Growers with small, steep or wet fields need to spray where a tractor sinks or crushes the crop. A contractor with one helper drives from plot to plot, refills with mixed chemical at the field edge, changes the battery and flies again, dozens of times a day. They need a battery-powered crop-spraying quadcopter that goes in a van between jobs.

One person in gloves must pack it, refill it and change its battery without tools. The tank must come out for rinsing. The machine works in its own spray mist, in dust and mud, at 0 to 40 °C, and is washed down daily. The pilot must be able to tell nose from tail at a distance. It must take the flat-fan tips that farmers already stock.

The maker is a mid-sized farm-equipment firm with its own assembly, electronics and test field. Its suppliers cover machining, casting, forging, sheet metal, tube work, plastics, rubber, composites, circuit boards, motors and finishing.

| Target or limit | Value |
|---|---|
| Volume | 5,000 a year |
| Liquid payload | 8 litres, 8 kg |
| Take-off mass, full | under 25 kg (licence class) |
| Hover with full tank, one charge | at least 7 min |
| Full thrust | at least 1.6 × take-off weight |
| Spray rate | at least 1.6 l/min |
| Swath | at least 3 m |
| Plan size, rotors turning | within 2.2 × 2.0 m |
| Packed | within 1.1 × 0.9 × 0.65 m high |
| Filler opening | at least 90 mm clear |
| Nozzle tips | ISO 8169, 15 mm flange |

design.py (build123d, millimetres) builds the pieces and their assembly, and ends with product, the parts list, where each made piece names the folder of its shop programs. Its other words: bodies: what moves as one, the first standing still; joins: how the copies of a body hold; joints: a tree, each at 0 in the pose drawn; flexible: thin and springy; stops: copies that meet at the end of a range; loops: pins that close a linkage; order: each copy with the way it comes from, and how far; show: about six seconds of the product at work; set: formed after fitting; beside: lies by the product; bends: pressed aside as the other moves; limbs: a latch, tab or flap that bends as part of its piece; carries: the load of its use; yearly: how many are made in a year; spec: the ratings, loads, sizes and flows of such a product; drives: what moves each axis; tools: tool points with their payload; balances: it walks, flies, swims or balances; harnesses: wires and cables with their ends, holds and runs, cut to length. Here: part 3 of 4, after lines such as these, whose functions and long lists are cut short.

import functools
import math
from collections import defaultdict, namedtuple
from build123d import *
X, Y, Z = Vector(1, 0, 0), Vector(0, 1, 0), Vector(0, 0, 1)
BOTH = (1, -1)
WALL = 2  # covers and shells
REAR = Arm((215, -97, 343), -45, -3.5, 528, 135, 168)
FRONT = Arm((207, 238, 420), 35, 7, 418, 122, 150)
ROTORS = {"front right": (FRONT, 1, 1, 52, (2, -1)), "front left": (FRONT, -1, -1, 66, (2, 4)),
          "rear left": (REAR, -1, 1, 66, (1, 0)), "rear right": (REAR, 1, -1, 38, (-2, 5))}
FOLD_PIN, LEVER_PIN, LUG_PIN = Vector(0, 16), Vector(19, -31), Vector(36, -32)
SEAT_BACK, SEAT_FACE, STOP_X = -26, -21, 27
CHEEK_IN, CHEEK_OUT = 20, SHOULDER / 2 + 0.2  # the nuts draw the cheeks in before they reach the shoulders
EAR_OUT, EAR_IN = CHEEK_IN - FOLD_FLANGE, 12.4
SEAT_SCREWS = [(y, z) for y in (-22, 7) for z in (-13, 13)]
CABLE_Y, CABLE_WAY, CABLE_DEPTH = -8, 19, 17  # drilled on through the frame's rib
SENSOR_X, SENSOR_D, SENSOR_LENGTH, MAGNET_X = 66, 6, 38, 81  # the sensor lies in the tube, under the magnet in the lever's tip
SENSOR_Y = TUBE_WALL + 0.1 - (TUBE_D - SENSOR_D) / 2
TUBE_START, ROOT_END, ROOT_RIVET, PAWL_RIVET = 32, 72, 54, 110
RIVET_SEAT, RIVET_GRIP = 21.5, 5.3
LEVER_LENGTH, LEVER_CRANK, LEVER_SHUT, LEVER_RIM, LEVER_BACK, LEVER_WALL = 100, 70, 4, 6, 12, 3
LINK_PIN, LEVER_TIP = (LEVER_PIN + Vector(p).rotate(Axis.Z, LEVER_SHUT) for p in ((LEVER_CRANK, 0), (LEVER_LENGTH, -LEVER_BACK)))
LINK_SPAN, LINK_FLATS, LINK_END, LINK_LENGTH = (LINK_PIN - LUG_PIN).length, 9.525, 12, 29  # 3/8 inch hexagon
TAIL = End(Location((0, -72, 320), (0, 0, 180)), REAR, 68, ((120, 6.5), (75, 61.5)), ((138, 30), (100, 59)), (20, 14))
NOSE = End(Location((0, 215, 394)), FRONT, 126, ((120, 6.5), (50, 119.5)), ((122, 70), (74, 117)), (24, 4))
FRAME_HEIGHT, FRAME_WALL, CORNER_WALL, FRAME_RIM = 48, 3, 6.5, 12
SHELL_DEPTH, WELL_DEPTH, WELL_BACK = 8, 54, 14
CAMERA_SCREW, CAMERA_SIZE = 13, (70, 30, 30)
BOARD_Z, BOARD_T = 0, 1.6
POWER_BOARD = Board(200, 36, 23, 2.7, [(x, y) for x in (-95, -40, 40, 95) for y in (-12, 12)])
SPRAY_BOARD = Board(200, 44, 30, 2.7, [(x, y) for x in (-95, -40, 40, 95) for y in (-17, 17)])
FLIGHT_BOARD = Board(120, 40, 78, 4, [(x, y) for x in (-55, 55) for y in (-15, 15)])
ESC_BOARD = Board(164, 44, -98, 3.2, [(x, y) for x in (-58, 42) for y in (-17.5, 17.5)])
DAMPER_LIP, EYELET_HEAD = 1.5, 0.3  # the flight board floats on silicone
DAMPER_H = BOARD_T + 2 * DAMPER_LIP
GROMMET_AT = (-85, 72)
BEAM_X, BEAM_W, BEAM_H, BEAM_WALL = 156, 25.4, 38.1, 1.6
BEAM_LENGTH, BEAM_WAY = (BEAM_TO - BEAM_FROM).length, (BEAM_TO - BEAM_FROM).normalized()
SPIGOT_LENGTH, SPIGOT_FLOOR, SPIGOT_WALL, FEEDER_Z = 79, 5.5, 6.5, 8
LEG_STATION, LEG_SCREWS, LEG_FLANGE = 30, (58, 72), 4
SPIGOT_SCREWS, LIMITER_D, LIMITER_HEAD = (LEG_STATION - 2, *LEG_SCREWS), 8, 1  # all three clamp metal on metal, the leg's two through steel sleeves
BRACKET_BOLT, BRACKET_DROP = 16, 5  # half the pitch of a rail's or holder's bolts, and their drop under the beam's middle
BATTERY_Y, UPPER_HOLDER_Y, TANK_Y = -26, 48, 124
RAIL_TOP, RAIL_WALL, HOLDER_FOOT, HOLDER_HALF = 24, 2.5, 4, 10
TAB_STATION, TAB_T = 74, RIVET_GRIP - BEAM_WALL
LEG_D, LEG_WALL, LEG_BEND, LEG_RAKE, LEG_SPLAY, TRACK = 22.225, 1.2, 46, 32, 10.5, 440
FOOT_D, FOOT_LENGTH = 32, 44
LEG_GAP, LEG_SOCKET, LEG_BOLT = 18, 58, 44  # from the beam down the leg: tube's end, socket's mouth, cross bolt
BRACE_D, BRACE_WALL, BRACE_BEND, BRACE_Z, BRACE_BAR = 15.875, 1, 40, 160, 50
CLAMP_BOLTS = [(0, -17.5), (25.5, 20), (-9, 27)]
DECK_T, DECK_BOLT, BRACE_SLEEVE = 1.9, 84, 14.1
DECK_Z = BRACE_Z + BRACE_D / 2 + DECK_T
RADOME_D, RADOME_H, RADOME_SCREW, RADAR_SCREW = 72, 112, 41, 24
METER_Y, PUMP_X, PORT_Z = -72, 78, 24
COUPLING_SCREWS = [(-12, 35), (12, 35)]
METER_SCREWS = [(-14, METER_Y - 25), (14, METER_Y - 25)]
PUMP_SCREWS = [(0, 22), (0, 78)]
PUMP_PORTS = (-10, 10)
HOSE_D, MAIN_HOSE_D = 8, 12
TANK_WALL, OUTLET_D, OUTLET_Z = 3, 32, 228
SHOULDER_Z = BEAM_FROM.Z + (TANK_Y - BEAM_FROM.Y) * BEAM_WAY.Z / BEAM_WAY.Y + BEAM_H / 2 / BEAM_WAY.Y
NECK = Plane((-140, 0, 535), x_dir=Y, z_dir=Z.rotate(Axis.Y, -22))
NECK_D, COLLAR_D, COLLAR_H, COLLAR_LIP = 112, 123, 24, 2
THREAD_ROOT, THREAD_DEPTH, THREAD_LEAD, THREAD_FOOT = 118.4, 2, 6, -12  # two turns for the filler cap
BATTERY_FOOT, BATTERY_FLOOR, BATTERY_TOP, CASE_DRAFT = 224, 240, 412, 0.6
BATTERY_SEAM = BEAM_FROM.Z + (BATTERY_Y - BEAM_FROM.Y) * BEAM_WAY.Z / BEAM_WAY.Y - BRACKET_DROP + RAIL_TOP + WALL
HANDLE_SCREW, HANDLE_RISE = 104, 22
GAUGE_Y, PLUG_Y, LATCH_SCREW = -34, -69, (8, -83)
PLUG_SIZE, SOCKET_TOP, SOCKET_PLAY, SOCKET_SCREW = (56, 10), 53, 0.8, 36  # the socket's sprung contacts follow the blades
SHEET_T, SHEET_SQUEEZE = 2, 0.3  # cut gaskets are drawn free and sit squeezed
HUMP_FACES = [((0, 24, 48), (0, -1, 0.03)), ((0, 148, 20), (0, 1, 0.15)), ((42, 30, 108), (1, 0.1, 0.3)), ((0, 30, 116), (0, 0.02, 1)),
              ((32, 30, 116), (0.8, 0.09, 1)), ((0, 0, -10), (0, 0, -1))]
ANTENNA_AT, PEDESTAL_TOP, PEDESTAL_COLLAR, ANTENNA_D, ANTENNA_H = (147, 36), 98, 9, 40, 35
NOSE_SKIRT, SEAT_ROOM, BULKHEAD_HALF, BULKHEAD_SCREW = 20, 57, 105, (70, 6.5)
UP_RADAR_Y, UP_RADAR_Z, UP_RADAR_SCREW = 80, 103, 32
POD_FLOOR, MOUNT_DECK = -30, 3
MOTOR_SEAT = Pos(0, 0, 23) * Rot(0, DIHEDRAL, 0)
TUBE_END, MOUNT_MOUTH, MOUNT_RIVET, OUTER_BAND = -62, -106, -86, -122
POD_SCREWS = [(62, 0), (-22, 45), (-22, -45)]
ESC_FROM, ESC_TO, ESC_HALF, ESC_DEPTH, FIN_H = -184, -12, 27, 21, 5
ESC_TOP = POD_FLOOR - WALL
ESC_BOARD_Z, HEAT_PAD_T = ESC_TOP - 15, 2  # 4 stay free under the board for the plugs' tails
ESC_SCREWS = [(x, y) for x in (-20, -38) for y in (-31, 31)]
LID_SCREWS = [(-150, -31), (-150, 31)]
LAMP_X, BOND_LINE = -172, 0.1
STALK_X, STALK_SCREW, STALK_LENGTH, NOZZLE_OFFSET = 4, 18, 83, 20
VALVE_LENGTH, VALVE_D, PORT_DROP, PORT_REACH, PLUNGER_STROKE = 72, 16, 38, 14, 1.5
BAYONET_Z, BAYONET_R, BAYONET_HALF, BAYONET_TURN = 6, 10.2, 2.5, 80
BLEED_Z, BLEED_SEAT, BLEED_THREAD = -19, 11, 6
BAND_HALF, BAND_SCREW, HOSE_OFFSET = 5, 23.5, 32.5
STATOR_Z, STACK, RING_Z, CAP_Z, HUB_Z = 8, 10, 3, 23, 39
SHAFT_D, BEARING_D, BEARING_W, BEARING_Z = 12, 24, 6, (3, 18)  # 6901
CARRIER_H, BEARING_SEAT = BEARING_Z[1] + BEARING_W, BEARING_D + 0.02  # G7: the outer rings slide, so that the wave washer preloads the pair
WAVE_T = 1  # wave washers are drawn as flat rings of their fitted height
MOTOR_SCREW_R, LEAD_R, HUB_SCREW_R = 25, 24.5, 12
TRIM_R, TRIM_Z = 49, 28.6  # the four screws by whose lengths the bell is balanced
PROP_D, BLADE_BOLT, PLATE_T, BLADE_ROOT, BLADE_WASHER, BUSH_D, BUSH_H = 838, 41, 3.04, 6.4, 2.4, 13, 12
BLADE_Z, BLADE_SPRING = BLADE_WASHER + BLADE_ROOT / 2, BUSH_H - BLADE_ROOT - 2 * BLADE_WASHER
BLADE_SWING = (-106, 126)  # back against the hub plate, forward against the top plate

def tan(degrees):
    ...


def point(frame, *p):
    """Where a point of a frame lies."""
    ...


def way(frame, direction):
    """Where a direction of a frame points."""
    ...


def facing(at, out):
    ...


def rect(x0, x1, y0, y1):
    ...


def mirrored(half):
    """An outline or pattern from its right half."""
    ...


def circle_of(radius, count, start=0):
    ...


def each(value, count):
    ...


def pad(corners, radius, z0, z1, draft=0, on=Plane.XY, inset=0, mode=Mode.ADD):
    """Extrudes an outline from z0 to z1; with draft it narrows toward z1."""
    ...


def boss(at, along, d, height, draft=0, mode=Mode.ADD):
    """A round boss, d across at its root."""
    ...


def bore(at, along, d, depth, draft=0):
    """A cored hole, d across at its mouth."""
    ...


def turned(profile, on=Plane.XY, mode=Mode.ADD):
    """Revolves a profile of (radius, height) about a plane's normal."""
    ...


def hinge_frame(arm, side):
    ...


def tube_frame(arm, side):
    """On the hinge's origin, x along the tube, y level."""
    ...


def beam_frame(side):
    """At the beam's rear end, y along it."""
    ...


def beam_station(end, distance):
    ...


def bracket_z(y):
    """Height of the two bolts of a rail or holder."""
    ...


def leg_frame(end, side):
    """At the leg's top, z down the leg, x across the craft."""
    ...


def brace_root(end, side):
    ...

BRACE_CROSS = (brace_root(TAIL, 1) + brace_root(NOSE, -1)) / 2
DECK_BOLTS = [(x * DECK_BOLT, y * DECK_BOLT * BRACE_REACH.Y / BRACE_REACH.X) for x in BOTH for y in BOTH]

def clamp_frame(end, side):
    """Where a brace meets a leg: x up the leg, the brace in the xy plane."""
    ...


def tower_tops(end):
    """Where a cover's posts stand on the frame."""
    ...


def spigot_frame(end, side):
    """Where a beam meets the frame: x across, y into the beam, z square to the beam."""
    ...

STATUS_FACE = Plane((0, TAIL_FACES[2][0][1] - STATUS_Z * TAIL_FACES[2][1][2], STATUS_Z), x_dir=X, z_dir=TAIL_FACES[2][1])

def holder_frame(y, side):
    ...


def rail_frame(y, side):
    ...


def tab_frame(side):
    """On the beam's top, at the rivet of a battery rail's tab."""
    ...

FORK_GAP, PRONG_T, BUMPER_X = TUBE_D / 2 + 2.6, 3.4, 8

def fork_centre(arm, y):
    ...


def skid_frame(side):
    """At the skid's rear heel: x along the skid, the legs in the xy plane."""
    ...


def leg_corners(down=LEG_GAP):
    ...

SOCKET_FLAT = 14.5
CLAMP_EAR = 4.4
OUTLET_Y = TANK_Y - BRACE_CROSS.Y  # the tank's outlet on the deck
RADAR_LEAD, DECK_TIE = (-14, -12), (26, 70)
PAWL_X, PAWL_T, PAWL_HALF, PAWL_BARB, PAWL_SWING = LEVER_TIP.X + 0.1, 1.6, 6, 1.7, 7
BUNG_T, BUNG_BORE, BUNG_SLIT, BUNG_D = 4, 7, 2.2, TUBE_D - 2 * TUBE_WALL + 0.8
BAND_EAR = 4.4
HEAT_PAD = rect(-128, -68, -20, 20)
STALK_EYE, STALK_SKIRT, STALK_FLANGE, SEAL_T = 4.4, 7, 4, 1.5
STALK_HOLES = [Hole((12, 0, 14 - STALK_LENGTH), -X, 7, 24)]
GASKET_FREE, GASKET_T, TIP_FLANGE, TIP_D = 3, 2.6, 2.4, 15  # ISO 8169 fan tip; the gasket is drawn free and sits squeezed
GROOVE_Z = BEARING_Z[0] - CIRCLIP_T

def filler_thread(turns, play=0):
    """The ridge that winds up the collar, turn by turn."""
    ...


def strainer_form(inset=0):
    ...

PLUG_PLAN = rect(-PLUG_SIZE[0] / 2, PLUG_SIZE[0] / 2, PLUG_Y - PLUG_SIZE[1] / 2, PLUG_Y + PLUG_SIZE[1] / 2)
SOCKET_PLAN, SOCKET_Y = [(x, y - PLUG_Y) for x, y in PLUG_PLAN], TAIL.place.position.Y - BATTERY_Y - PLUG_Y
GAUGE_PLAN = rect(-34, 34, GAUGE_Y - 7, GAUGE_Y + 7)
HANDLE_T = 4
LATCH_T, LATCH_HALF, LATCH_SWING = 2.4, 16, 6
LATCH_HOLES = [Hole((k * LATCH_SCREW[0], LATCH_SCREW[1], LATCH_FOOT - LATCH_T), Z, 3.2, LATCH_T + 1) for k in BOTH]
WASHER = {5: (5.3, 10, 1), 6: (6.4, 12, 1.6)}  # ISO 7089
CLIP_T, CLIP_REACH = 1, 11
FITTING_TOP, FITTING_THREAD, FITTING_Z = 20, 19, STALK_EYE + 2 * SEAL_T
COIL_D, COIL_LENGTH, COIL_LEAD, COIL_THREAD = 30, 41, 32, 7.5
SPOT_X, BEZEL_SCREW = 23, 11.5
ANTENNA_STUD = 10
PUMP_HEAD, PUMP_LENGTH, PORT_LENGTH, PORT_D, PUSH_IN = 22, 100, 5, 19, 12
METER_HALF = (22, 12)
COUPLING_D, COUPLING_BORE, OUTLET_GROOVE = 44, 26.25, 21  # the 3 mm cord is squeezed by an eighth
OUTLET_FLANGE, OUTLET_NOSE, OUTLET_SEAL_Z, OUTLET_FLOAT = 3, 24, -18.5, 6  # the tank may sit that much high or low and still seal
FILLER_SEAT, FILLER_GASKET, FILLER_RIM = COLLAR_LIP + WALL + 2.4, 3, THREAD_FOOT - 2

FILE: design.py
def make_filler_cap():
    """Its gasket seals on the collar and clamps the strainer; origin as the collar's, when it is screwed home."""
    r = THREAD_ROOT / 2 + 0.4
    with BuildPart() as cap:
        turned([(r, FILLER_RIM), (r + 4.5, FILLER_RIM), (r + 4, FILLER_SEAT + 2.4), (13, FILLER_SEAT + 2.4), (12, FILLER_SEAT + 8), (0, FILLER_SEAT + 8), (0, FILLER_SEAT), (r, FILLER_SEAT)])
        for turn in filler_thread(range(-1, 2), 0.4):
            add(turn, mode=Mode.SUBTRACT)
        for x, y in circle_of(r + 4.6, 12):
            boss((x, y, FILLER_RIM), Z, 4, FILLER_SEAT - FILLER_RIM)
        bore((0, 0, FILLER_SEAT), Z, 3, 8)  # the breather valve's way
    return cap.part


def make_gauze():
    with BuildPart() as gauze:
        add(strainer_form(WALL))
        add(strainer_form(WALL + 0.4), mode=Mode.SUBTRACT)
        split(bisect_by=Plane.XY.offset(-19), keep=Keep.BOTTOM)
    return gauze.part


def make_grommet():
    with BuildPart() as grommet:
        turned([(7.5, -2), (12.5, -2), (12.5, 0), (10, 0), (10, WALL), (12.5, WALL), (12.5, WALL + 2), (7.5, WALL + 2)])
    return grommet.part


def make_damper():
    neck, top = FLIGHT_BOARD.hole / 2, DAMPER_LIP + BOARD_T
    with BuildPart() as damper:
        turned([(1.4, 0), (3.2, 0), (3.2, DAMPER_LIP), (neck, DAMPER_LIP), (neck, top), (3.2, top), (3.2, DAMPER_H), (1.4, DAMPER_H)])
    return damper.part


COMPASS_HALF, COMPASS_T = 10, 6


def make_compass():
    with BuildPart() as compass:
        pad(rect(-COMPASS_HALF, COMPASS_HALF, -COMPASS_HALF, COMPASS_HALF), 2, 0, COMPASS_T)
    return compass.part


def make_heat_pad():
    with BuildPart() as sheet:
        pad(HEAT_PAD, 1, ESC_BOARD_Z - HEAT_PAD_T, ESC_BOARD_Z)
    return sheet.part


CELLS, CELL_PITCH, CELL_TOP = 14, 5.3, BATTERY_SEAM - 2


def make_cell_stack():
    with BuildPart() as stack:
        with BuildSketch(Plane.XY.offset(BATTERY_FLOOR + WALL)):
            with GridLocations(0, CELL_PITCH, 1, CELLS):
                Rectangle(216, CELL_PITCH - 0.6)
            Rectangle(204, CELL_PITCH * (CELLS - 1))
        extrude(amount=CELL_TOP - BATTERY_FLOOR - WALL)
    return stack.part


MANAGER_PLAN, GAUGE_SHELF = rect(-95, 95, -36, 36), BATTERY_TOP - WALL - SHEET_T + SHEET_SQUEEZE


def make_cell_pad():
    with BuildPart() as sheet:
        pad(MANAGER_PLAN, 4, CELL_TOP, BATTERY_SEAM)
    return sheet.part


def make_battery_manager():
    """The potted board on the cells, with the gauge and button on top and the blade plug under the nose."""
    with BuildPart() as module:
        pad(MANAGER_PLAN, 4, BATTERY_SEAM, BATTERY_SEAM + 16)
        pad(rect(-36, 36, PLUG_Y - 7, -30), 4, BATTERY_SEAM, BATTERY_SEAM + 16)
        pad(PLUG_PLAN, 2, BATTERY_SEAM, TAIL.place.position.Z + SOCKET_TOP - 12)
        pad(GAUGE_PLAN, 4, BATTERY_SEAM, GAUGE_SHELF, inset=-2.7)
        pad(GAUGE_PLAN, 4, BATTERY_SEAM, BATTERY_TOP, inset=0.3)
        boss((22, GAUGE_Y, BATTERY_TOP), Z, 10, 1, 20)
    return module.part


SOCKET_SHELF = FRAME_HEIGHT - SHEET_T + SHEET_SQUEEZE - BOARD_Z - BOARD_T


def make_battery_socket():
    top = SOCKET_TOP - BOARD_Z - BOARD_T
    with BuildPart() as socket:
        pad(SOCKET_PLAN, 2, 0, top, inset=-3)
        pad(SOCKET_PLAN, 2, SOCKET_SHELF - 2, SOCKET_SHELF, inset=-5.8)
        pad(rect(-SOCKET_SCREW - 4, SOCKET_SCREW + 4, -4, 4), 3, 0, 10)
        pad(SOCKET_PLAN, 2, top, top - 14, inset=-SOCKET_PLAY, mode=Mode.SUBTRACT)
        pad(SOCKET_PLAN, 2, top, top - 1.6, 45, inset=-SOCKET_PLAY - 1.5, mode=Mode.SUBTRACT)
        for x, y in circle_of(SOCKET_SCREW, 2):
            bore((x, y, 0), Z, 3, 8)
    return socket.part


# ---------------------------------------------------------------- where each copy stands, what holds it, and when it goes on

places, bodies = defaultdict(list), defaultdict(list, frame=[])
joins, joints, loops, stops, bends, limbs, drives, order = [], [], [], [], [], [], [], []


def put(piece, place, body="frame"):
    places[piece].append(place)
    bodies[body].append(f"{piece}-{len(places[piece])}")
    return bodies[body][-1]


def step(copies, source, travel=60):
    return {"put": each(copies, 1), "from": list(source), "travel": travel}


def group(name, steps, source, travel):
    return [{"group": name, "steps": steps}, step("@" + name, source, travel)]


def screws(piece, frame, spots, out, body="frame", travel=40):
    """One step: like screws or nuts that come from one side."""
    return step([put(piece, frame * facing(at, out), body) for at in spots], way(frame, out), travel)


def at_height(pattern, z):
    return [(x, y, z) for x, y in pattern]


def hinge(name, on, moves, at, axis, **more):
    joints.append({"name": name, "type": "hinge", "on": on, "moves": moves, "at": list(at), "axis": list(axis), **more})


def fit_centre_frame():
    order.extend([{"put": [put("Nose frame", NOSE.place)]}, step([put("Side beam", beam_frame(side)) for side in BOTH], -BEAM_WAY, 100),
                  step(put("Tail frame", TAIL.place), -BEAM_WAY, 100),
                  *[screws("Frame screw", beam_frame(side), [(0, beam_station(end, SPIGOT_SCREWS[0]), -BEAM_H / 2) for end in (TAIL, NOSE)], -Z) for side in BOTH]])
    for arm, side, *_ in ROTORS.values():
        frame = hinge_frame(arm, side)
        order.extend([step(put("Hinge seat", frame), way(frame, X)), screws("Seat screw", frame, [(SEAT_FACE, y, z) for y, z in SEAT_SCREWS], X, travel=70)])
    for side, hand in zip(BOTH, ("Right", "Left")):
        for y, holder, rail in ((BATTERY_Y, None, f"{hand} battery rail"), (UPPER_HOLDER_Y, "Upper holder", None), (TANK_Y, "Lower holder", "Guide rail")):
            frame = holder_frame(y, side)
            if holder:
                order.append(screws("Crush sleeve", Pos(side * BEAM_X, y, bracket_z(y)), [(BEAM_WALL - BEAM_W / 2, k * BRACKET_BOLT, 0) for k in BOTH], X))
            if rail:
                order.append(step(put(rail, rail_frame(y, side)), X * -side, 30))
            if holder:
                fork, (x, z) = put(holder, frame), fork_centre(REAR if rail else FRONT, y)
                order.append(step(fork, X * side, 20))
                for k in BOTH:
                    joins.append([put("Fork bumper", frame * facing((x + BUMPER_X, 0, z + k * FORK_GAP), Z * -k)), fork, "snap"])
                    order.append(step(joins[-1][0], Z * -k, 8))
                    bends.append([joins[-1][0], f"Rear arm tube-{1 + (side > 0)}" if rail else f"Front arm tube-{1 + (side < 0)}"])
            order.extend([screws("Long bracket bolt" if holder and rail else "Bracket bolt", frame, [(-BEAM_W - RAIL_WALL * bool(rail), k * BRACKET_BOLT, 0) for k in BOTH], -X, travel=50),
                          screws("Locknut M4", frame, [(HOLDER_FOOT * bool(holder), k * BRACKET_BOLT, 0) for k in BOTH], X, travel=12)])
        order.append(screws("Rail rivet", tab_frame(side), [(0, 0, TAB_T)], Z))


def clip_frame(end, side):
    """Under the head of a leg's bolt."""
    return leg_frame(end, side) * Plane((side * SOCKET_FLAT, 0, LEG_BOLT), x_dir=Z, z_dir=X * side).location

def fit_landing_gear():
    for side, hand in zip(BOTH, ("right", "left")):
        leg, corners = put("Leg frame", skid_frame(side)), leg_corners()
        heel = LEG_BEND * tan(45 + LEG_RAKE / 2) + FOOT_LENGTH / 2
        feet = [put("Foot", skid_frame(side) * facing((x, 0, 0), X)) for x in (heel, corners[2][0] - heel)]
        joins.extend([foot, leg, "glue"] for foot in feet)
        steps = [{"put": [leg]}, {"put": feet, "along": leg}]
        for end, name in ((TAIL, "Rear"), (NOSE, "Front")):
            frame, clip = leg_frame(end, side), clip_frame(end, side)
            shoe = put(f"{name} {hand} socket", frame)
            sleeves = screws("Compression sleeve", beam_frame(side), [(0, beam_station(end, s), -BEAM_H / 2 - LEG_FLANGE) for s in LEG_SCREWS], -Z, travel=10)
            joins.extend([sleeve, shoe, "press"] for sleeve in sleeves["put"])
            steps += [*group(f"{name.lower()} {hand} socket", [{"put": [shoe]}, sleeves], -way(frame, Z), 60), step(put("Hose clip", clip), way(clip, Z), 10),
                      screws("Leg bolt", clip, [(0, 0, 2 * CLIP_T)], Z, travel=50), screws("Locknut M4", clip, [(0, 0, -2 * SOCKET_FLAT)], -Z, travel=12)]
        order.extend(group(f"{hand} leg", steps, -Z, 40))
        order.append(screws("Socket screw", beam_frame(side), [(0, beam_station(end, s), -BEAM_H / 2 - LEG_FLANGE - LIMITER_HEAD) for end in (TAIL, NOSE) for s in LEG_SCREWS], -Z, travel=16))
    for end in (TAIL, NOSE):
        frames = [clamp_frame(end, side) for side in BOTH]
        ups = [math.copysign(1, way(frame, Z).Z) for frame in frames]
        half = {1: "Upper brace clamp", -1: "Lower brace clamp"}
        normal, brace = way(frames[0], Z) * -ups[0], BRACE_CROSS - frames[0].position
        order.extend(step(put(half[up], frame), way(frame, Z) * up, 25) for frame, up in zip(frames, ups))
        order.append(step(put("Brace", Pos(BRACE_CROSS) * Rot(0, 0, 180 * (end is TAIL))), (normal - brace * (normal.X / brace.X)).normalized(), 30))
        for frame, up in zip(frames, ups):
            order.extend([step(put(half[-up], frame), way(frame, Z) * -up, 25), screws("Clamp screw", frame, at_height(CLAMP_BOLTS, up * CLAMP_EAR), Z * up, travel=25),
                          screws("Locknut M3", frame, at_height(CLAMP_BOLTS, -up * CLAMP_EAR), Z * -up, travel=15)])


DECK = Pos(0, BRACE_CROSS.Y, DECK_Z)
OUTLET = DECK * Pos(0, OUTLET_Y, 0)


def pump_frame(side):
    return OUTLET * Pos(side * PUMP_X, METER_Y, 0)


def fit_pump_deck():
    under = DECK * Pos(0, 0, -DECK_T)
    radar = [put("Radar base", under), put("Radar antenna", under, "radar")]
    hinge("radar scan", "frame", "radar", under.position, Z)
    drives.append({"joint": "radar scan", "by": radar, "rated": 0.02, "peak": 0.05, "speed": 5400})
    steps = [{"put": [put("Pump deck", under)]}, step(radar, -Z), screws("Screw M3x8", DECK, at_height(circle_of(RADAR_SCREW, 2), 0), Z),
             step(put("Radome", under), -Z, 110), screws("Tapping screw 2.9x9.5", DECK, at_height(circle_of(RADOME_SCREW, 4, 45), 0), Z),
             step(put("Tank coupling", OUTLET), Z), screws("Screw M4x10", OUTLET, at_height(COUPLING_SCREWS, -DECK_T), -Z),
             step(put("Flow meter", OUTLET), -Y, 30), screws("Screw M4x10", OUTLET, at_height(METER_SCREWS, -DECK_T), -Z)]  # meter and pumps slide onto their hoses
    for side, name in zip(BOTH, ("right pump", "left pump")):
        frame = pump_frame(side)
        pump = [put(name.capitalize(), frame), put("Pump rotor", frame * Pos(0, 0, PORT_Z), name)]
        hinge(name, "frame", name, point(frame, 0, 50, PORT_Z), Y)
        drives.append({"joint": name, "by": pump, "rated": 0.1, "peak": 0.25, "speed": 18000})
        steps += [step(pump, X * side, 30), screws("Screw M4x10", frame, at_height(PUMP_SCREWS, -DECK_T), -Z)]
    order.append(screws("Brace sleeve", DECK, at_height(DECK_BOLTS, -DECK_T - BRACE_SLEEVE), Z, travel=20))
    order.extend([*group("pump deck", steps, Z, 380), screws("Deck bolt", DECK, at_height(DECK_BOLTS, 0), Z),
                  screws("Locknut M4", DECK, at_height(DECK_BOLTS, -DECK_T - BRACE_D), -Z, travel=15)])


def camera_frame(end):
    return end.place * Pos(0, end.depth - WELL_BACK, -WELL_DEPTH)


def board_frame(end, board):
    return end.place * Pos(0, board.middle, BOARD_Z)


def fit_power_board():
    frame, seat = board_frame(TAIL, POWER_BOARD), TAIL.place * Pos(0, SOCKET_Y, BOARD_Z + BOARD_T)
    board, tower = put("Power board", frame), put("Battery socket", seat)
    joins.append([tower, board, "solder"])
    steps = [{"put": [board]}, step(tower, Z), screws("Screw M3x8", seat, at_height(circle_of(SOCKET_SCREW, 2), -BOARD_T), -Z), step(put("Socket gasket", seat * Pos(0, 0, SOCKET_SHELF)), Z)]
    return [*group("power board", steps, Z, 60), screws("Board screw", frame, at_height(POWER_BOARD.screws, BOARD_T), Z)]


def fit_nose_boards():
    spray, flight = board_frame(NOSE, SPRAY_BOARD), board_frame(NOSE, FLIGHT_BOARD)
    floating = [{"put": [put("Flight board", flight * Pos(0, 0, DAMPER_LIP))]}, screws("Damper", flight, at_height(FLIGHT_BOARD.screws, 0), Z, travel=10),
                screws("Damper eyelet", flight, at_height(FLIGHT_BOARD.screws, DAMPER_H), Z, travel=10)]
    return [step(put("Grommet", NOSE.place * Pos(*GROMMET_AT, -SHELL_DEPTH)), -Z, 15),
            step(put("Spray board", spray), Z), screws("Board screw", spray, at_height(SPRAY_BOARD.screws, BOARD_T), Z),
            *group("flight board", floating, Z, 60), screws("Damper screw", flight, at_height(FLIGHT_BOARD.screws, DAMPER_H + EYELET_HEAD), Z)]


def fit_electronics():
    for end, name, fit_boards in ((TAIL, "Tail", fit_power_board), (NOSE, "Nose", fit_nose_boards)):
        frame = camera_frame(end)
        face = frame * Pos(0, CAMERA_SIZE[1] / 2, -CAMERA_SIZE[2] / 2)
        camera = [put("Camera", frame), *[put("Spotlight", face * facing((k * SPOT_X, -4, 0), Y)) for k in BOTH],
                  *[put("Bezel screw", face * facing((k * SPOT_X, 0, j * BEZEL_SCREW), Y)) for k in BOTH for j in BOTH]]
        steps = [{"put": [put(f"{name} shell", end.place)]}, step(camera, -Z), screws("Screw M3x8", frame, [(k * CAMERA_SCREW, 0, WALL) for k in BOTH], Z, travel=70), *fit_boards()]
        order.extend([*group(f"{name.lower()} electronics", steps, -Z, 60), screws("Shell screw", end.place, at_height(mirrored(end.shell_screws), -SHELL_DEPTH), -Z, travel=20)])


def pod_frame(arm, side):
    return tube_frame(arm, side) * Pos(arm.length, 0, 0)


def hose_side(arm, side):
    """The side of the tube on which lever and hose lie."""
    return side * math.copysign(1, arm.heading)


def valve_frame(arm, side):
    return pod_frame(arm, side) * Pos(STALK_X, hose_side(arm, side) * NOZZLE_OFFSET, POD_FLOOR - STALK_LENGTH - SEAL_T)


def coil_frame(arm, side):
    return valve_frame(arm, side) * Plane((-PORT_REACH - SEAL_T, 0, -PORT_DROP), x_dir=Z, z_dir=-X).location


def build_motor(name, seat, spun):
    arm, rotor = f"{name} arm", f"{name} rotor"
    carrier, stator = put("Stator carrier", seat, arm), put("Wound stator", seat, arm)
    bearings = [[put("Bearing outer ring", seat * Pos(0, 0, z), arm), put("Bearing inner ring", spun * Pos(0, 0, z), rotor)] for z in BEARING_Z]
    cap, ring, shaft = (put(piece, spun, rotor) for piece in ("Rotor cap", "Magnet ring", "Motor shaft"))
    joins.extend([[stator, carrier, "glue"], [ring, cap, "glue"], [shaft, cap, "glue"], *[[inner, shaft, "press"] for _, inner in bearings]])
    hinge(rotor, arm, rotor, point(seat, 0, 0, CARRIER_H / 2), Z)
    drives.append({"joint": rotor, "by": [stator, ring], "rated": 2.6, "peak": 5, "speed": 22200})  # loaded hover: 61 N at 2500 rpm and 2.3 N m
    bell = [{"put": [cap]}, step(ring, -Z, 20), step(shaft, Z), screws("Trim screw", spun, at_height(circle_of(TRIM_R, 4, 45), TRIM_Z), Z, rotor), step(bearings[1], -Z, 30)]
    return [{"put": [carrier]}, step(stator, Z, 30), step(put("Bearing spring", seat * Pos(0, 0, BEARING_Z[1] - WAVE_T), arm), Z, 15),  # each bearing is pressed on by its inner ring
            *group(f"{name} bell", bell, Z, 40), step(bearings[0], -Z, 20), step(put("Circlip", spun * Pos(0, 0, GROOVE_Z), rotor), -Z, 10)]


def build_nozzle(name, arm, side):
    body, frame, coil = f"{name} arm", valve_frame(arm, side), coil_frame(arm, side)
    down, end = -way(frame, Z), frame * Pos(0, 0, -VALVE_LENGTH)
    valve, cap = put("Valve body", frame, body), put("Nozzle cap", end, body)
    solenoid = [put("Valve coil", coil, body), put("Valve plunger", coil, f"{name} valve")]
    joins.append([cap, valve, "snap"])  # a bayonet with a detent
    joints.append({"name": f"{name} valve", "type": "slide", "on": body, "moves": f"{name} valve", "at": list(coil.position), "axis": list(way(coil, Z)), "range": [0, PLUNGER_STROKE]})
    drives.append({"joint": f"{name} valve", "by": solenoid, "rated": 8, "peak": 12, "speed": 100})
    return [{"put": [valve]}, step(put("Coil seal", coil * Pos(0, 0, -SEAL_T), body), way(coil, Z), 10), step(solenoid, way(coil, Z), 30),
            step(put("Bleed valve", frame * Plane((BLEED_SEAT, 0, BLEED_Z), x_dir=Z, z_dir=X).location, body), way(frame, X), 12),
            step(put("Tip gasket", end * Pos(0, 0, -GASKET_FREE), body), down, 10), step(put("Fan tip", end * Pos(0, 0, -GASKET_T), body), down, 10),
            {**step(cap, down, 30), "turn": {"at": list(end.position), "axis": list(down), "angle": BAYONET_TURN}}]


def build_link(body, frame):
    out = way(frame, X)
    inner, outer = (put(piece, frame * Plane((x, 0, 0), x_dir=Y, z_dir=X * k).location, body) for piece, x, k in (("Inner eye bolt", 0, -1), ("Outer eye bolt", LINK_SPAN, 1)))
    nut = put("Jam nut", frame * Plane.YZ.offset(LINK_END + LINK_LENGTH).location, body)
    return [{"put": [put("Lock link", frame, body)]}, step(inner, -out, 12), *group(f"{body} eye", [{"put": [outer]}, step(nut, -out, 15)], out, 12)]


def fit_pivot(bolt, size, frame, pin, up):
    return [screws(bolt, frame, [pin + up * CHEEK_OUT], up, travel=70), screws(f"Washer M{size}", frame, [pin - up * CHEEK_OUT], -up, travel=20),
            screws(f"Locknut M{size}", frame, [pin - up * (CHEEK_OUT + WASHER[size][2])], -up, travel=20)]


def fit_arm(name, arm, side, spin):
    body, lever_body, link_body = f"{name} arm", f"{name} lever", f"{name} link"
    frame, level, pod, k = hinge_frame(arm, side), tube_frame(arm, side), pod_frame(arm, side), hose_side(arm, side)
    out, up, pin_up = way(level, X), way(level, Z), Z * math.copysign(1, way(frame, Z).Z)
    seat, stalk = pod * MOTOR_SEAT, pod * Pos(STALK_X, 0, POD_FLOOR) * Rot(0, 0, 90 - 90 * k)
    tube, root, mount = put("Front arm tube" if arm is FRONT else "Rear arm tube", level, body), put("Arm root", frame, body), put("Motor mount", pod, body)
    joins.extend([[root, tube, "glue"], [mount, tube, "glue"]])  # the epoxy also parts carbon from aluminium
    sensor, catch = put("Lock sensor", frame * facing((SENSOR_X, SENSOR_Y, 0), X), body), put("Lever catch", frame, body)
    joins.extend([[sensor, tube, "glue"], [catch, tube, "glue"]])
    steps = [{"put": [tube]}, step(catch, -way(frame, Y), 10), screws("Rivet", frame, [(PAWL_RIVET, -RIVET_SEAT, 0)], -Y, body), step(sensor, -out, 80)]
    for x, j in ((TUBE_START, -1), (arm.length + TUBE_END, 1)):
        joins.append([put("Tube bung", level * facing((x - j * BUNG_T / 2, 0, 0), X), body), tube, "press"])
        steps.append(step(joins[-1][0], out * j, 15))
    for x in (arm.band, arm.length + OUTER_BAND):
        band = level * Pos(x, 0, 0) * Rot(0, 0, 90 - 90 * k)
        joins.append([put("Hose band", band, body), tube, "clamp"])
        steps += [step(joins[-1][0], out, arm.length - x), screws("Clamp screw", band, [(0, BAND_SCREW, BAND_EAR)], Z, body),
                  screws("Locknut M3", band, [(0, BAND_SCREW, -BAND_EAR)], -Z, body)]
    link = build_link(link_body, frame * Plane(LUG_PIN, x_dir=LINK_PIN - LUG_PIN, z_dir=Z).location)
    lug_pin = put("Lug pin", frame * Pos(LUG_PIN - Z * 10), body)
    bushes = [put("Fold bush", frame * facing(FOLD_PIN + Z * j * EAR_OUT, Z * j), body) for j in BOTH]
    steps += [*group(f"{name} root", [{"put": [root]}, *[step(bush, way(frame, Z * j), 15) for bush, j in zip(bushes, BOTH)]], -out, 60),
              screws("Rivet", frame, [(ROOT_RIVET, RIVET_SEAT, 0)], Y, body), *group(link_body, link, -way(frame, Y), 20), step(lug_pin, way(frame, pin_up), 30),
              step(mount, out), *[screws("Rivet", pod, [(MOUNT_RIVET, j * RIVET_SEAT, 0)], Y * j, body) for j in BOTH],
              *group(f"{name} motor", build_motor(name, seat, spin), Z, 30), screws("Motor screw", seat, at_height(circle_of(MOTOR_SCREW_R, 4, 45), -MOUNT_DECK), -Z, body),
              step(put("Motor guard", pod, body), -up), screws("Screw M3x8", pod, at_height(POD_SCREWS, -WALL), -Z, body)]
    case, board = put("ESC case", pod, body), pod * Pos(ESC_BOARD.middle, 0, ESC_BOARD_Z)
    lens = put("Red lens" if arm is FRONT else "Green lens", pod * Pos(LAMP_X, 0, ESC_TOP - ESC_DEPTH - BOND_LINE), body)
    heat_pad, lid = put("Heat pad", pod, body), put("ESC lid", pod, body)
    controller = [{"put": [case]}, step(lens, -up), step(heat_pad, up), step(put("Front ESC board" if arm is FRONT else "Rear ESC board", board, body), up),
                  screws("Tapping screw 2.9x6.5", board, at_height(ESC_BOARD.screws, BOARD_T), Z, body), step(lid, up),
                  screws("Tapping screw 2.9x6.5", pod, at_height(LID_SCREWS, POD_FLOOR), Z, body)]
    steps += [step(put("Nozzle stalk", stalk, body), -up), screws("Tapping screw 2.9x13", stalk, [(0, j * STALK_SCREW, -STALK_FLANGE) for j in BOTH], -Z, body, 20),
              *[step(put("Fitting seal", valve_frame(arm, side) * Pos(0, 0, z), body), up * j, 12) for z, j in ((0, -1), (FITTING_Z - SEAL_T, 1))],
              *group(f"{name} nozzle", build_nozzle(name, arm, side), -up, 20), step(put("Hose fitting", valve_frame(arm, side) * Pos(0, 0, FITTING_Z), body), up, 22),
              *group(f"{name} controller", controller, -up, 40), screws("Tapping screw 2.9x16", pod, at_height(ESC_SCREWS, ESC_TOP - 5), -Z, body, 60)]
    shut = frame * Pos(LEVER_PIN) * Rot(0, 0, LEVER_SHUT)
    lever, magnet = put("Lock lever", shut, lever_body), put("Lock magnet", shut * facing((MAGNET_X, LEVER_WALL - LEVER_BACK, 0), Y), lever_body)
    link_pin = put("Link pin", frame * Pos(LINK_PIN - Z * 10), lever_body)
    joins.extend([*[[copy, case, "glue"] for copy in (lens, heat_pad, lid)], *[[copy, root, "press"] for copy in (lug_pin, *bushes)], [link_pin, lever, "press"], [magnet, lever, "glue"]])
    order.extend([*group(body, steps, out, 60), *fit_pivot("Fold bolt", 6, frame, FOLD_PIN, pin_up),
                  *group(lever_body, [{"put": [lever]}, step(magnet, way(shut, Y), 20)], -way(frame, Y), 30), step(link_pin, way(frame, pin_up), 30),
                  *fit_pivot("Lever bolt", 5, frame, LEVER_PIN, pin_up)])
    limbs.append({"name": f"{name} catch", "of": catch, "box": [[PAWL_X - 5, -50, -10], [PAWL_X + 5, -RIVET_SEAT - 1, 10]],
                  "at": list(point(frame, PAWL_X + PAWL_T / 2, -RIVET_SEAT - 1, 0)), "axis": list(way(frame, Z)), "range": [0, PAWL_SWING]})
    hinge(f"{name} fold", "frame", body, point(frame, FOLD_PIN), way(frame, Z), range=[0, arm.fold], holds_by=[bushes[0], root.replace("Arm root", "Hinge seat")],
          after={**before_folding(name), f"{name} catch": PAWL_SWING})
    hinge(f"{name} lock", "frame", lever_body, point(frame, LEVER_PIN), way(frame, Z))
    hinge(link_body, lever_body, link_body, point(frame, LINK_PIN), way(frame, Z))
    loops.append({"between": [link_body, body], "at": list(point(frame, LUG_PIN)), "axis": list(way(frame, Z))})
    stops.extend([{"joint": f"{name} fold", "at": 0, "between": [root, root.replace("Arm root", "Hinge seat")]},
                  {"joint": f"{name} fold", "at": arm.fold, "between": [tube, f"{'Upper' if arm is FRONT else 'Lower'} holder-{1 + (side < 0)}"]}])


STOWED = 30  # folded blades point this far outboard of their arm


def stowed(name):
    """Joint values that lay a rotor's two blades side by side along its arm."""
    arm, side, _, angle, lags = ROTORS[name]
    inward = (-way(tube_frame(arm, side), X)).rotate(Axis.Z, -hose_side(arm, side) * STOWED)
    turn = (math.degrees(math.atan2(inward.Y, inward.X)) - 90 - angle + 180) % 360 - 180
    return {f"{name} rotor": round(turn), f"{name} blade 1": 90 - lags[0], f"{name} blade 2": -90 - lags[1]}


def before_folding(name):
    rear = name.replace("front", "rear")
    return stowed(name) if name == rear else {**stowed(name), **stowed(rear), f"{rear} fold": REAR.fold}


def fit_propeller(name, hand, lags, spin):
    rotor, floor = f"{name} rotor", HUB_Z + PLATE_T
    order.extend([step(put("Hub plate", spin * Pos(0, 0, HUB_Z), rotor), Z), screws("Hub screw", spin, at_height(circle_of(HUB_SCREW_R, 4, 45), floor), Z, rotor)])
    for n, lag in enumerate(lags):
        eye, body = spin * Rot(0, 0, 180 * n) * Pos(BLADE_BOLT, 0, floor), f"{name} blade {n + 1}"
        stack = [put("Blade bush", eye, rotor), put("Blade washer", eye, rotor),
                 put("Anticlockwise blade" if hand > 0 else "Clockwise blade", eye * Pos(0, 0, BLADE_Z) * Rot(0, 0, lag), body),
                 put("Blade washer", eye * Pos(0, 0, BLADE_WASHER + BLADE_ROOT), rotor), put("Blade spring", eye * Pos(0, 0, 2 * BLADE_Z), rotor)]
        order.extend(step(copy, Z, 30) for copy in stack)
        hinge(body, rotor, body, point(eye, 0, 0, BLADE_Z), Z, range=sorted(hand * end - lag for end in BLADE_SWING), holds_by=[stack[3], stack[2]])
    bolts = circle_of(BLADE_BOLT, 2)
    order.extend([step(put("Top plate", spin * Pos(0, 0, floor + BUSH_H), rotor), Z),
                  *[step(put("Locknut M5", spin * facing((x, y, HUB_Z), -Z), rotor), way(spin, Vector(x, y).normalized()), 30) for x, y in bolts],
                  screws("Blade bolt", spin, at_height(bolts, floor + BUSH_H + PLATE_T), Z, rotor)])


def antenna_frame(side):
    return NOSE.place * Pos(side * ANTENNA_AT[0], ANTENNA_AT[1], PEDESTAL_TOP)


STATUS = TAIL.place * STATUS_FACE.location
UP_RADAR = NOSE.place * Pos(0, UP_RADAR_Y, UP_RADAR_Z)
COMPASS = NOSE.place * Plane(HUMP_FACES[1][0], x_dir=X, z_dir=-Vector(HUMP_FACES[1][1])).location * Pos(0, 72, WALL)  # in the hump's front, 130 from the power leads


def fit_covers():
    lamp = [put("Status lamp", STATUS), *[put("Status dot", STATUS * Pos(x, 0, -0.8)) for x in (-10, 0, 10)]]
    tail = [{"put": [put("Tail cover", TAIL.place)]}, {"put": lamp, "path": [list(way(STATUS, Z * -6)), list(Z * -80)]}]
    joins.extend([[lamp[0], "Tail cover-1", "glue"], *[[dot, lamp[0], "glue"] for dot in lamp[1:]]])
    nose = [{"put": [put("Nose cover", NOSE.place)]}, step(put("Upward radar", UP_RADAR), -Z, 100),
            screws("Tapping screw 2.9x9.5", UP_RADAR, [(0, k * UP_RADAR_SCREW, -2) for k in BOTH], -Z, travel=100), step(put("Compass", COMPASS), -Z, 100)]
    joins.append(["Compass-1", "Nose cover-1", "glue"])
    for side in BOTH:
        nose += [step(put("Antenna", antenna_frame(side)), Z), screws("Antenna nut", antenna_frame(side), [(0, 0, -WALL)], -Z, travel=80)]
    order.extend([step(put("Nose bulkhead", NOSE.place * Pos(0, 0, FRAME_HEIGHT)), Z),
                  screws("Tapping screw 2.9x6.5", NOSE.place, at_height(mirrored([BULKHEAD_SCREW]), FRAME_HEIGHT + WALL), Z)])
    for end, name, steps in ((TAIL, "tail cover", tail), (NOSE, "nose cover", nose)):
        order.extend([*group(name, steps, Z, 100), screws("Cover screw", end.place, [top - Z * FRAME_WALL for top in tower_tops(end)], -Z, travel=100)])


TANK, BATTERY = Pos(0, TANK_Y, 0), Pos(0, BATTERY_Y, 0)
LID_TOP = BATTERY * Pos(0, 0, BATTERY_TOP)
CAP_ASIDE = Pos(-116, 498, -FILLER_RIM)


def fit_tank_and_battery():
    neck, rim = TANK * NECK.location, TANK * NECK.offset(COLLAR_LIP).location
    tank, collar, valve = put("Tank", TANK, "tank"), put("Neck collar", neck, "tank"), put("Outlet valve", TANK * Pos(0, 0, OUTLET_Z), "tank")
    strainer, gauze = put("Strainer", rim, "tank"), put("Gauze", rim, "tank")
    joins.extend([[collar, tank, "weld"], [valve, tank, "weld"], [strainer, collar, "rests"], [gauze, strainer, "weld"]])
    seal = put("Outlet seal", TANK * Pos(0, 0, OUTLET_Z + OUTLET_SEAL_Z), "tank")
    order.extend(group("tank", [{"put": [tank]}, step(valve, -Z, 20), step(seal, -Z, 12), step(collar, NECK.z_dir), step(strainer, NECK.z_dir, 80), step(gauze, NECK.z_dir, 80)], Z, 320))
    cap = [put("Filler cap", CAP_ASIDE), put("Filler gasket", CAP_ASIDE * Pos(0, 0, FILLER_SEAT - FILLER_GASKET))]
    order.append(step(cap, Z, 30))
    case, lid, foam = (put(piece, BATTERY, "battery") for piece in ("Battery case", "Battery lid", "Cell pad"))
    pack = [put("Cell stack", BATTERY, "battery"), put("Battery manager", BATTERY, "battery"), *[put("Gauge dot", LID_TOP * Pos(x, GAUGE_Y, 0), "battery") for x in range(-24, 7, 10)]]
    joins.extend([[lid, case, "weld"], [pack[0], case, "glue"], [foam, pack[0], "glue"], [pack[1], foam, "glue"], *[[dot, pack[1], "glue"] for dot in pack[2:]]])
    order.extend(group("battery", [
        {"put": [case]}, *group("cells", [{"put": pack[:1]}, step(foam, Z), step(pack[1:], Z)], Z, 150),
        step(put("Gauge gasket", BATTERY * Pos(0, 0, GAUGE_SHELF), "battery"), Z), step(lid, Z),
        step(put("Battery handle", LID_TOP, "battery"), Z), step(put("Battery latch", LID_TOP, "battery"), -Y, 30),
        screws("Handle screw", LID_TOP, [(k * HANDLE_SCREW, 0, HANDLE_T) for k in BOTH], Z, "battery"),
        screws("Tapping screw 2.9x9.5", LID_TOP, [hole.at for hole in LATCH_HOLES], -Z, "battery")], Z, 340))
    joints.extend([{"name": "tank lift", "type": "slide", "on": "frame", "moves": "tank", "at": list(point(TANK, 0, 0, SHOULDER_Z)), "axis": list(Z), "range": [0, 320], "comes_out": True},
                   {"name": "battery lift", "type": "slide", "on": "frame", "moves": "battery", "at": list(point(BATTERY, 0, 0, BATTERY_SEAM)), "axis": list(Z), "range": [0, 200],
                    "comes_out": True, "holds_by": "hand", "after": {"battery latch": LATCH_SWING}}])  # once seated, the latch holds it


fit_centre_frame()
fit_electronics()
fit_landing_gear()
fit_pump_deck()
SPINS = {name: Pos((pod_frame(arm, side) * MOTOR_SEAT).position) * Rot(0, 0, angle) for name, (arm, side, _, angle, _) in ROTORS.items()}
for rotor_name, (rotor_arm, rotor_side, *_) in ROTORS.items():
    fit_arm(rotor_name, rotor_arm, rotor_side, SPINS[rotor_name])
fit_covers()
for rotor_name, (_, _, rotor_hand, _, rotor_lags) in ROTORS.items():
    fit_propeller(rotor_name, rotor_hand, rotor_lags, SPINS[rotor_name])
fit_tank_and_battery()

# ---------------------------------------------------------------- wiring and hoses

FRONT_AMPS, REAR_AMPS, PHASE_AMPS = 17.5, 13.5, 22  # in a loaded hover; the tank lies ahead of the middle
POWER_PINS, PHASE_PINS, VALVE_PINS = ["GND", "VBAT"], ["U", "V", "W"], ["+12V", "VALVE"]
BUS_PINS, AUX_PINS = ["CANH", "CANL"], ["AUXH", "AUXL"]
LAMP_PINS, RADAR_PINS, COMPASS_PINS = ["+12V", "LAMP"], ["+12V", "GND", *AUX_PINS], ["+3V3", "SCL", "SDA", "GND"]
BEAM_PINS, BEAM_BUS = {1: ["+12V", "GND", "LAMP", "LOCK_RR"], -1: ["+12V_CAM", "GND", "VIDEO_R", "SPOT", "LOCK_RL"]}, {1: BUS_PINS, -1: AUX_PINS}
LINK_PINS = ["+12V_FLIGHT", "GND", *BUS_PINS, *AUX_PINS, "+12V", "+12V_CAM", "GND", "VIDEO_R", "SPOT"]
CAMERA_PINS = {name: ["+12V_CAM", "GND", f"VIDEO_{name[0]}", "SPOT"] for name in ("Rear", "Front")}
PUMP_PINS = {side: ["VPUMP", "GND", f"SPEED_{name}", f"TACHO_{name}"] for side, name in zip(BOTH, "RL")}
DECK_PINS = {"radar": ["+12V_RADAR", "GND", *AUX_PINS], "meter": ["+12V", "GND", "FLOW"], "level": ["GND", "LEVEL"]}
SIDE_SOCKETS = {side: {name: f"J{first + k}" for k, name in enumerate(("arm", "feeder", "bus", "lock", "beam"))} for side, first in zip(BOTH, (1, 6))}
POWER_SOCKET_X, SIGNAL_SOCKET_X, LINK_SOCKET_X, SOCKET_ROW = 55, 79, 26.5, 7
ESC_SOCKETS = {"power": (58, -4), "bus": (58, 12), "motor": (72, -4), "valve": (72, 13)}


def lock_net(rear, side):
    return f"LOCK_{'R' if rear else 'F'}{'R' if side > 0 else 'L'}"


# Rails: VBAT, 51.8 V and 62 A in a loaded hover, comes from the battery's switch and fuse to the power board, which feeds each rear arm and,
# through the beams and the spray board, each front arm. The spray board makes VPUMP (fuse 2.5 A) and four 1 A rails, each behind a fuse of its
# own: +12V_FLIGHT for the flight board alone, +12V_CAM, +12V_RADAR, and +12V for flow meter, status lamp and upward radar. The flight board
# makes its own +3V3, each speed controller its own +12V and +3V3.
# Drivers: a rotor and its nozzle valve hang on their arm's speed controller (motor and valve leads). The four controllers have a CAN bus to
# themselves (arm harnesses and right beam); spray board, radars and battery share a second one (AUX). Pumps, flow meter, level switch and belly
# radar hang on the spray board (deck harness), and so do the lock sensors (arm harnesses) and the status lamp. Cameras, compass, upward radar
# and the satellite and radio leads of both antennas end on the flight board. The battery's button cuts every drive.
harnesses = []
WIRE_COLOURS = {"GND": "black", "CANH": "white", "CANL": "blue", "AUXH": "white", "AUXL": "blue", "U": "black", "V": "red"}


def socket(board, ref, **more):
    return {"board": board, "ref": ref, **more}


def lead(copy, frame, at, out, row, by="lead", **more):
    return {"on": copy, "by": by, "at": list(point(frame, at)), "out": list(way(frame, out)), "row": list(way(frame, row)), **more}


def hold(frame, at, along, **by):
    return {**by, "at": list(point(frame, at)), "along": list(way(frame, along).normalized())}


def via(frame, *points):
    return [list(point(frame, p)) for p in points]


def wires(a, b, nets, gauge=26, amps=0.1, first=1):
    """One silicone wire for each net, pin to pin; at end a they may start from a later pin."""
    colours = [WIRE_COLOURS.get(net, "red" if net.startswith(("+", "VBAT", "VPUMP")) else "yellow") for net in nets]
    return [[net, f"{a}.{first + k}", f"{b}.{k + 1}", f"AWG{gauge} silicone {colour}", amps] for k, (net, colour) in enumerate(zip(nets, colours))]


def bus_cable(a, b, nets, first=1):
    """A screened twisted pair; its screen is earthed at end a, and through a capacitor at end b."""
    cores = [[net, str(first + k), str(first + k), WIRE_COLOURS.get(net, "screen"), 0.05] for k, net in enumerate([*nets, "GND>SCREEN"])]
    return {"kind": "2x0.08 screened twisted pair, PTFE", "d": 2, "from": a, "to": b, "cores": cores}


def harness(name, after, ends, runs, holds=None, **content):
    harnesses.append({"name": name[0].upper() + name[1:], "after": after, "ends": ends, "holds": holds or {}, "runs": runs, **content})


def covered(cover, *route):
    return {"via": list(route), "cover": cover} if cover else list(route)


def pigtail(name, after, plug, unit_end, length, points, nets, cover="twisted", **size):
    harness(name, after, {"plug": plug, "unit": unit_end}, [covered(cover, "plug", length, *points, "unit")], wires=wires("plug", "unit", nets, **size))


def hose(name, after, a, b, route, d, holds=None):
    harness(name, after, {"a": a, "b": b}, [["a", *route, "b"]], holds, cables=[{"kind": f"yellow PU hose {d}x{round(d * 2 / 3)}", "d": d, "finish": "#d9a650 plastic", "from": "a", "to": "b"}])


def bay(end, side):
    """An end frame's board, and the sign of x in that frame on one side of the craft."""
    return ("Power board-1", -side) if end is TAIL else ("Spray board-1", side)


def wire_arm(n, name, arm, side):
    """The finished harness drops through the open tube. The slack for the fold lies in the end frame, that for plugging the speed controller in the motor guard."""
    end, which = (TAIL, "Rear") if arm is REAR else (NOSE, "Front")
    (board, j), refs, k = bay(end, side), SIDE_SOCKETS[side], hose_side(arm, side)
    frame, level, pod = hinge_frame(arm, side), tube_frame(arm, side), pod_frame(arm, side)
    esc, hung = f"{which} ESC board-{2 - n % 2}", f"Lever bolt-{n}"
    in_bay = {plug: socket(board, refs[ref], after=hung, keyed=key) for plug, ref, key in (("power", "arm", "by length"), ("bus", "bus", "by colour"), ("lock", "lock", "by colour"))}
    bungs = [{"by": f"Tube bung-{number}", "after": f"Tube bung-{number}"} for number in (2 * n - 1, 2 * n)]
    harness(f"{name} arm", f"Lock sensor-{n}",
            {**in_bay, "esc": socket(esc, "J1"), "node": socket(esc, "J2", keyed="by colour"), "sensor": lead(f"Lock sensor-{n}", frame, (SENSOR_X, SENSOR_Y, 0), -X, Z)},
            [["power", 48, "split"], ["bus", 41 if end is TAIL else 38, "split"], ["lock", 52, "split"], ["root", 36, "sensor"],
             covered("braid", "split", 190, *via(end.place, (j * 122, 52, 12)), *via(frame, (SEAT_BACK - CABLE_DEPTH, CABLE_Y - CABLE_WAY / 2, 0), (SEAT_BACK, CABLE_Y, 0)), "root"),
             covered("braid", "root", arm.length + TUBE_END - TUBE_START, "tip"), ["tip", 88, *via(pod, (-38, 12, 4)), "esc"], ["tip", 90, *via(pod, (-30, 12, -4)), "node"]],
            {"split": hold(end.place, (j * 88, 42, 32), (j, 0.3, -0.2)), "root": hold(level, (TUBE_START + BUNG_T / 2, 0, 0), X, **bungs[0]),
             "tip": hold(pod, (TUBE_END - BUNG_T / 2, 0, 0), X, **bungs[1])},
            wires=wires("power", "esc", POWER_PINS, 14, REAR_AMPS if arm is REAR else FRONT_AMPS) + wires("lock", "sensor", ["GND", lock_net(end is TAIL, side)]),
            cables=[bus_cable("bus", "node", BUS_PINS)])
    windings = lead(f"Wound stator-{n}", pod * MOTOR_SEAT, (39.8, 0, STATOR_Z + STACK + 2.2), -X, Y, pitch=3.8)
    pigtail(f"{name} motor leads", f"@{name} motor", socket(esc, "J3", fitted_in_place=True), windings, 150,
            [*via(pod, (-4, -32, -6), (19, -14, 0)), *via(pod * MOTOR_SEAT, (LEAD_R, 0, 0))], PHASE_PINS, "sleeve", gauge=14, amps=PHASE_AMPS)
    coil, eye = lead(f"Valve coil-{n}", coil_frame(arm, side), (COIL_D / 2 + 4, 0, COIL_LEAD), X, Y), POD_FLOOR + STALK_HOLES[0].at[2]
    pigtail(f"{name} valve lead", f"Hose fitting-{n}", socket(esc, "J4", keyed="by colour"), coil, 260,
            via(pod, (-8, 36, -6), (STALK_X, 0, POD_FLOOR + 8), (STALK_X + 2, 0, eye + 14), (STALK_X - 10, 0, eye), (-32, k * 12, eye - 6)), VALVE_PINS, "sleeve", amps=0.35)
    port = lead(f"{'Right' if side > 0 else 'Left'} pump-1", pump_frame(side), (side * (PUMP_HEAD + PORT_LENGTH - PUSH_IN), PUMP_PORTS[end is NOSE], PORT_Z), X * side, Y, "fitting")
    nozzle = lead(f"Hose fitting-{n}", valve_frame(arm, side), (0, 0, FITTING_Z + FITTING_TOP), Z, X, "fitting")
    rise, loop, sag = (195, 244, [(20, -k * 20, -42), (95, k * 14, -28)]) if end is TAIL else (258, 262, [(10, k * 42, -62), (85, k * 48, -44)])
    hose(f"{name} hose", hung, port, nozzle,
         [rise + PUSH_IN, "leg", loop, *via(level, *sag), "inner", arm.length + OUTER_BAND - arm.band + 1, "outer", 170, *via(pod, (-70, k * 42, -28), (-30, k * 36, -48))], HOSE_D,
         {"leg": hold(clip_frame(end, side), (CLIP_REACH, 0, HOSE_D / 2 + CLIP_T), Y, by=f"Hose clip-{1 + (end is NOSE) + 2 * (side < 0)}"),
          "inner": hold(level, (arm.band, k * HOSE_OFFSET, 0), X, by=f"Hose band-{2 * n - 1}"), "outer": hold(pod, (OUTER_BAND, k * HOSE_OFFSET, 0), X, by=f"Hose band-{2 * n}")})

def wire_beam(side, name):
    """A plug of silicone beds the bundle in each frame's wall."""
    ends, holds, runs = {}, {}, [covered("braid", "tail_wall", 301, *via(beam_frame(side), (0, BEAM_LENGTH / 2, FEEDER_Z + 2)), "nose_wall")]
    for end, at in ((TAIL, "tail"), (NOSE, "nose")):
        board, j = bay(end, side)
        ends.update({f"{at}_power": socket(board, SIDE_SOCKETS[side]["feeder"], fitted_in_place=True, keyed="by length"), f"{at}_signals": socket(board, SIDE_SOCKETS[side]["beam"])})
        holds.update({f"{at}_split": hold(end.place, (j * 100, 18, 34), X * j),
                      f"{at}_wall": hold(end.place * spigot_frame(end, side), (0, -1, FEEDER_Z), Y, by="glue", on=f"{at.capitalize()} frame-1")})
        runs += [[f"{at}_power", 58, f"{at}_split"], [f"{at}_signals", 40, f"{at}_split"], covered("braid", f"{at}_split", 70, f"{at}_wall")]
    harness(f"{name} beam", "@nose electronics", ends, runs, holds,
            wires=wires("tail_power", "nose_power", POWER_PINS, 12, FRONT_AMPS + 1) + wires("tail_signals", "nose_signals", BEAM_PINS[side], amps=0.4),
            cables=[bus_cable("nose_signals", "tail_signals", BEAM_BUS[side], len(BEAM_PINS[side]) + 1)])


def wire_deck():
    pumps = {side: (f"{name} pump-1", pump_frame(side)) for side, name in zip(BOTH, ("Right", "Left"))}
    ends = {"pumps": socket("Spray board-1", "J11", fitted_in_place=True), "sensors": socket("Spray board-1", "J12"),
            "right": lead(*pumps[1], (-12, PUMP_LENGTH, PORT_Z), Y, Z), "left": lead(*pumps[-1], (-12, PUMP_LENGTH, PORT_Z), Y, Z),
            "radar": lead("Radar base-1", DECK, (*RADAR_LEAD, -DECK_T), Z, Y), "meter": lead("Flow meter-1", OUTLET, (-17, METER_Y + METER_HALF[1], 30), Y, Z),
            "level": lead("Tank coupling-1", OUTLET * Rot(0, 0, 40), (0, COUPLING_D / 2, PORT_Z), Y, Z)}
    on_leg = [point(leg_frame(NOSE, -1), 0, 0, down) + X * (LEG_D / 2 + 4) for down in (150, 205)]
    down_leg, up_brace = way(leg_frame(NOSE, -1), Z), BRACE_CROSS - brace_root(NOSE, -1)
    holds = {"split": hold(NOSE.place, (*GROMMET_AT, 6), -Z), "leg": hold(Location(), on_leg[0], down_leg, tie="Leg frame-2"),
             "knee": hold(Location(), on_leg[1], down_leg, tie="Leg frame-2"), "brace": hold(Location(), BRACE_CROSS - up_brace * 0.68 + Z * (BRACE_D / 2 + 3.6), up_brace, tie="Brace-2"),
             "fan": hold(DECK, (-52, 104, 8), (0.6, -1, 0)), "deck": hold(DECK, (DECK_TIE[0], DECK_TIE[1] + 5.5, 2), X, tie="Pump deck-1")}
    runs = [["pumps", 42, "split"], ["sensors", 85, "split"], covered("braid", "split", 170, *via(NOSE.place, (*GROMMET_AT, -20)), "leg", 56, "knee", 90, "brace", 102, "fan"),
            covered("sleeve", "fan", 90, "deck", 60, "right"), *[covered("sleeve", "fan", length, name) for length, name in ((70, "left"), (135, "radar"), (148, "meter"), (75, "level"))]]
    rows = [("pumps", "right", PUMP_PINS[1], 0.8, 1), ("pumps", "left", PUMP_PINS[-1], 0.8, 5), ("sensors", "radar", DECK_PINS["radar"][:2], 0.85, 1),
            ("sensors", "meter", DECK_PINS["meter"], 0.05, 5), ("sensors", "level", DECK_PINS["level"], 0.01, 8)]
    pair = {"kind": "2x0.08 twisted pair, PTFE", "d": 1.6, "from": "sensors", "to": "radar", "cores": [[net, pin, pin, WIRE_COLOURS[net], 0.05] for net, pin in zip(AUX_PINS, "34")]}
    harness("deck", "Deck bolt-1", ends, runs, holds, wires=[wire for a, b, nets, amps, first in rows for wire in wires(a, b, nets, amps=amps, first=first)], cables=[pair])
    seat = PORT_LENGTH - PUSH_IN
    hose("suction hose", "Flow meter-1", lead("Tank coupling-1", OUTLET, (0, -COUPLING_D / 2 - seat, PORT_Z), -Y, X, "fitting"),
         lead("Flow meter-1", OUTLET, (0, METER_Y + METER_HALF[1] + seat, PORT_Z), Y, X, "fitting"), [-METER_Y - METER_HALF[1] - COUPLING_D / 2 - 2 * seat], MAIN_HOSE_D)
    for side, name in zip(BOTH, ("right", "left")):
        hose(f"{name} inlet hose", pumps[side][0], lead("Flow meter-1", OUTLET, (side * (METER_HALF[0] + seat), METER_Y, PORT_Z), X * side, Y, "fitting"),
             lead(*pumps[side], (-side * (PUMP_HEAD + seat), 0, PORT_Z), X * -side, Y, "fitting"), [PUMP_X - PUMP_HEAD - METER_HALF[0] - 2 * seat], MAIN_HOSE_D)


def wire_battery():
    """From the cells to the protection module: two wires from each pole, a tap at each end of every cell, and the thermistor's pair."""
    taps = [*[f"CELL_{n}" for n in range(CELLS + 1)], "NTC_A", "NTC_B"]
    for k, net, half, senses in zip(BOTH, POWER_PINS, ("lower", "upper"), (taps[:8], taps[8:])):
        tab, module = (lead(copy, BATTERY, (k * x, 0, z), X * k, Y, "solder", pitch=8) for copy, x, z in (("Cell stack-1", 108, CELL_TOP - 28), ("Battery manager-1", 95, BATTERY_SEAM + 8)))
        pigtail(f"cell leads {net}", "Battery manager-1", module, tab, 72, via(BATTERY, (k * 124, 0, CELL_TOP - 9)), [net, net], None, gauge=10, amps=FRONT_AMPS + REAR_AMPS)
        row = 4.5 * CELL_PITCH
        plug = lead("Battery manager-1", BATTERY, (k * 95, row, BATTERY_SEAM + 8), X * k, Y, f"JST PH {len(senses)}")
        pigtail(f"{half} balance lead", "Battery manager-1", plug, lead("Cell stack-1", BATTERY, (k * 108, row, CELL_TOP - 14), X * k, Y), 48,
                via(BATTERY, (k * 120, row, CELL_TOP - 2)), senses, None)


def wire_sensors():
    flight, power, ready = "Flight board-1", "Power board-1", "@nose electronics"
    pigtail("flight link", ready, socket("Spray board-1", "J13"), socket(flight, "J1"), 40, [], LINK_PINS, None, amps=0.4)
    for end, name, fitted, plug in ((TAIL, "Rear", "@power board", socket(power, "J12")), (NOSE, "Front", "@flight board", socket(flight, "J2"))):
        pigtail(f"{name} camera lead", fitted, plug, lead(f"Camera-{1 + (end is NOSE)}", camera_frame(end), (0, 0, 0), Z, X), 88,
                via(camera_frame(end), (0, 0, WELL_DEPTH + 6)), CAMERA_PINS[name], amps=0.4)
    pigtail("status lamp lead", ready, socket(power, "J13", keyed="by colour"), lead("Status lamp-1", STATUS, (25, 0, -WALL - 2), X, Y), 160,
            via(TAIL.place, (50, 44, 22), (70, 50, 40), (66, 54, 56), (52, 72, 56)), LAMP_PINS)
    pigtail("upward radar lead", ready, socket(flight, "J3"), lead("Upward radar-1", UP_RADAR, (-14, -26, -6), -Y, X), 145,
            via(NOSE.place, (-40, 50, 45), (-24, 38, 78)), RADAR_PINS, amps=0.15)
    pigtail("compass lead", ready, socket(flight, "J8"), lead("Compass-1", COMPASS, (0, -COMPASS_HALF, COMPASS_T / 2), -Y, X), 135,
            via(NOSE.place, (-42, 92, 45), (-12, 104, 56)), COMPASS_PINS, amps=0.01)
    for n, (side, name) in enumerate(zip(BOTH, ("right", "left")), 1):
        for use, ref, length, start, way_out, shift in (("satellite", 3 + n, 195, (side * 64, 78 - side * 12, 22), Y * -side, -2), ("radio", 5 + n, 235, (side * 56, 92, 24), X * side, 2)):
            ends = {"plug": socket(flight, f"J{ref}", exit=list(way_out), keyed="by colour"), "aerial": lead(f"Antenna-{n}", antenna_frame(side), (0, shift, -ANTENNA_STUD), -Z, X)}
            harness(f"{name} {use} lead", ready, ends, [["plug", length, *via(NOSE.place, start, (side * 85, 62 + shift, 66), (side * 125, 40 + shift, 62)), "aerial"]],
                    cables=[{"kind": "coax 1.13", "d": 1.13, "from": "plug", "to": "aerial", "amps": 0.02}])


for number, (rotor_name, (rotor_arm, rotor_side, *_)) in enumerate(ROTORS.items(), 1):
    wire_arm(number, rotor_name, rotor_arm, rotor_side)
wire_beam(1, "right")
wire_beam(-1, "left")
wire_deck()
wire_battery()
wire_sensors()
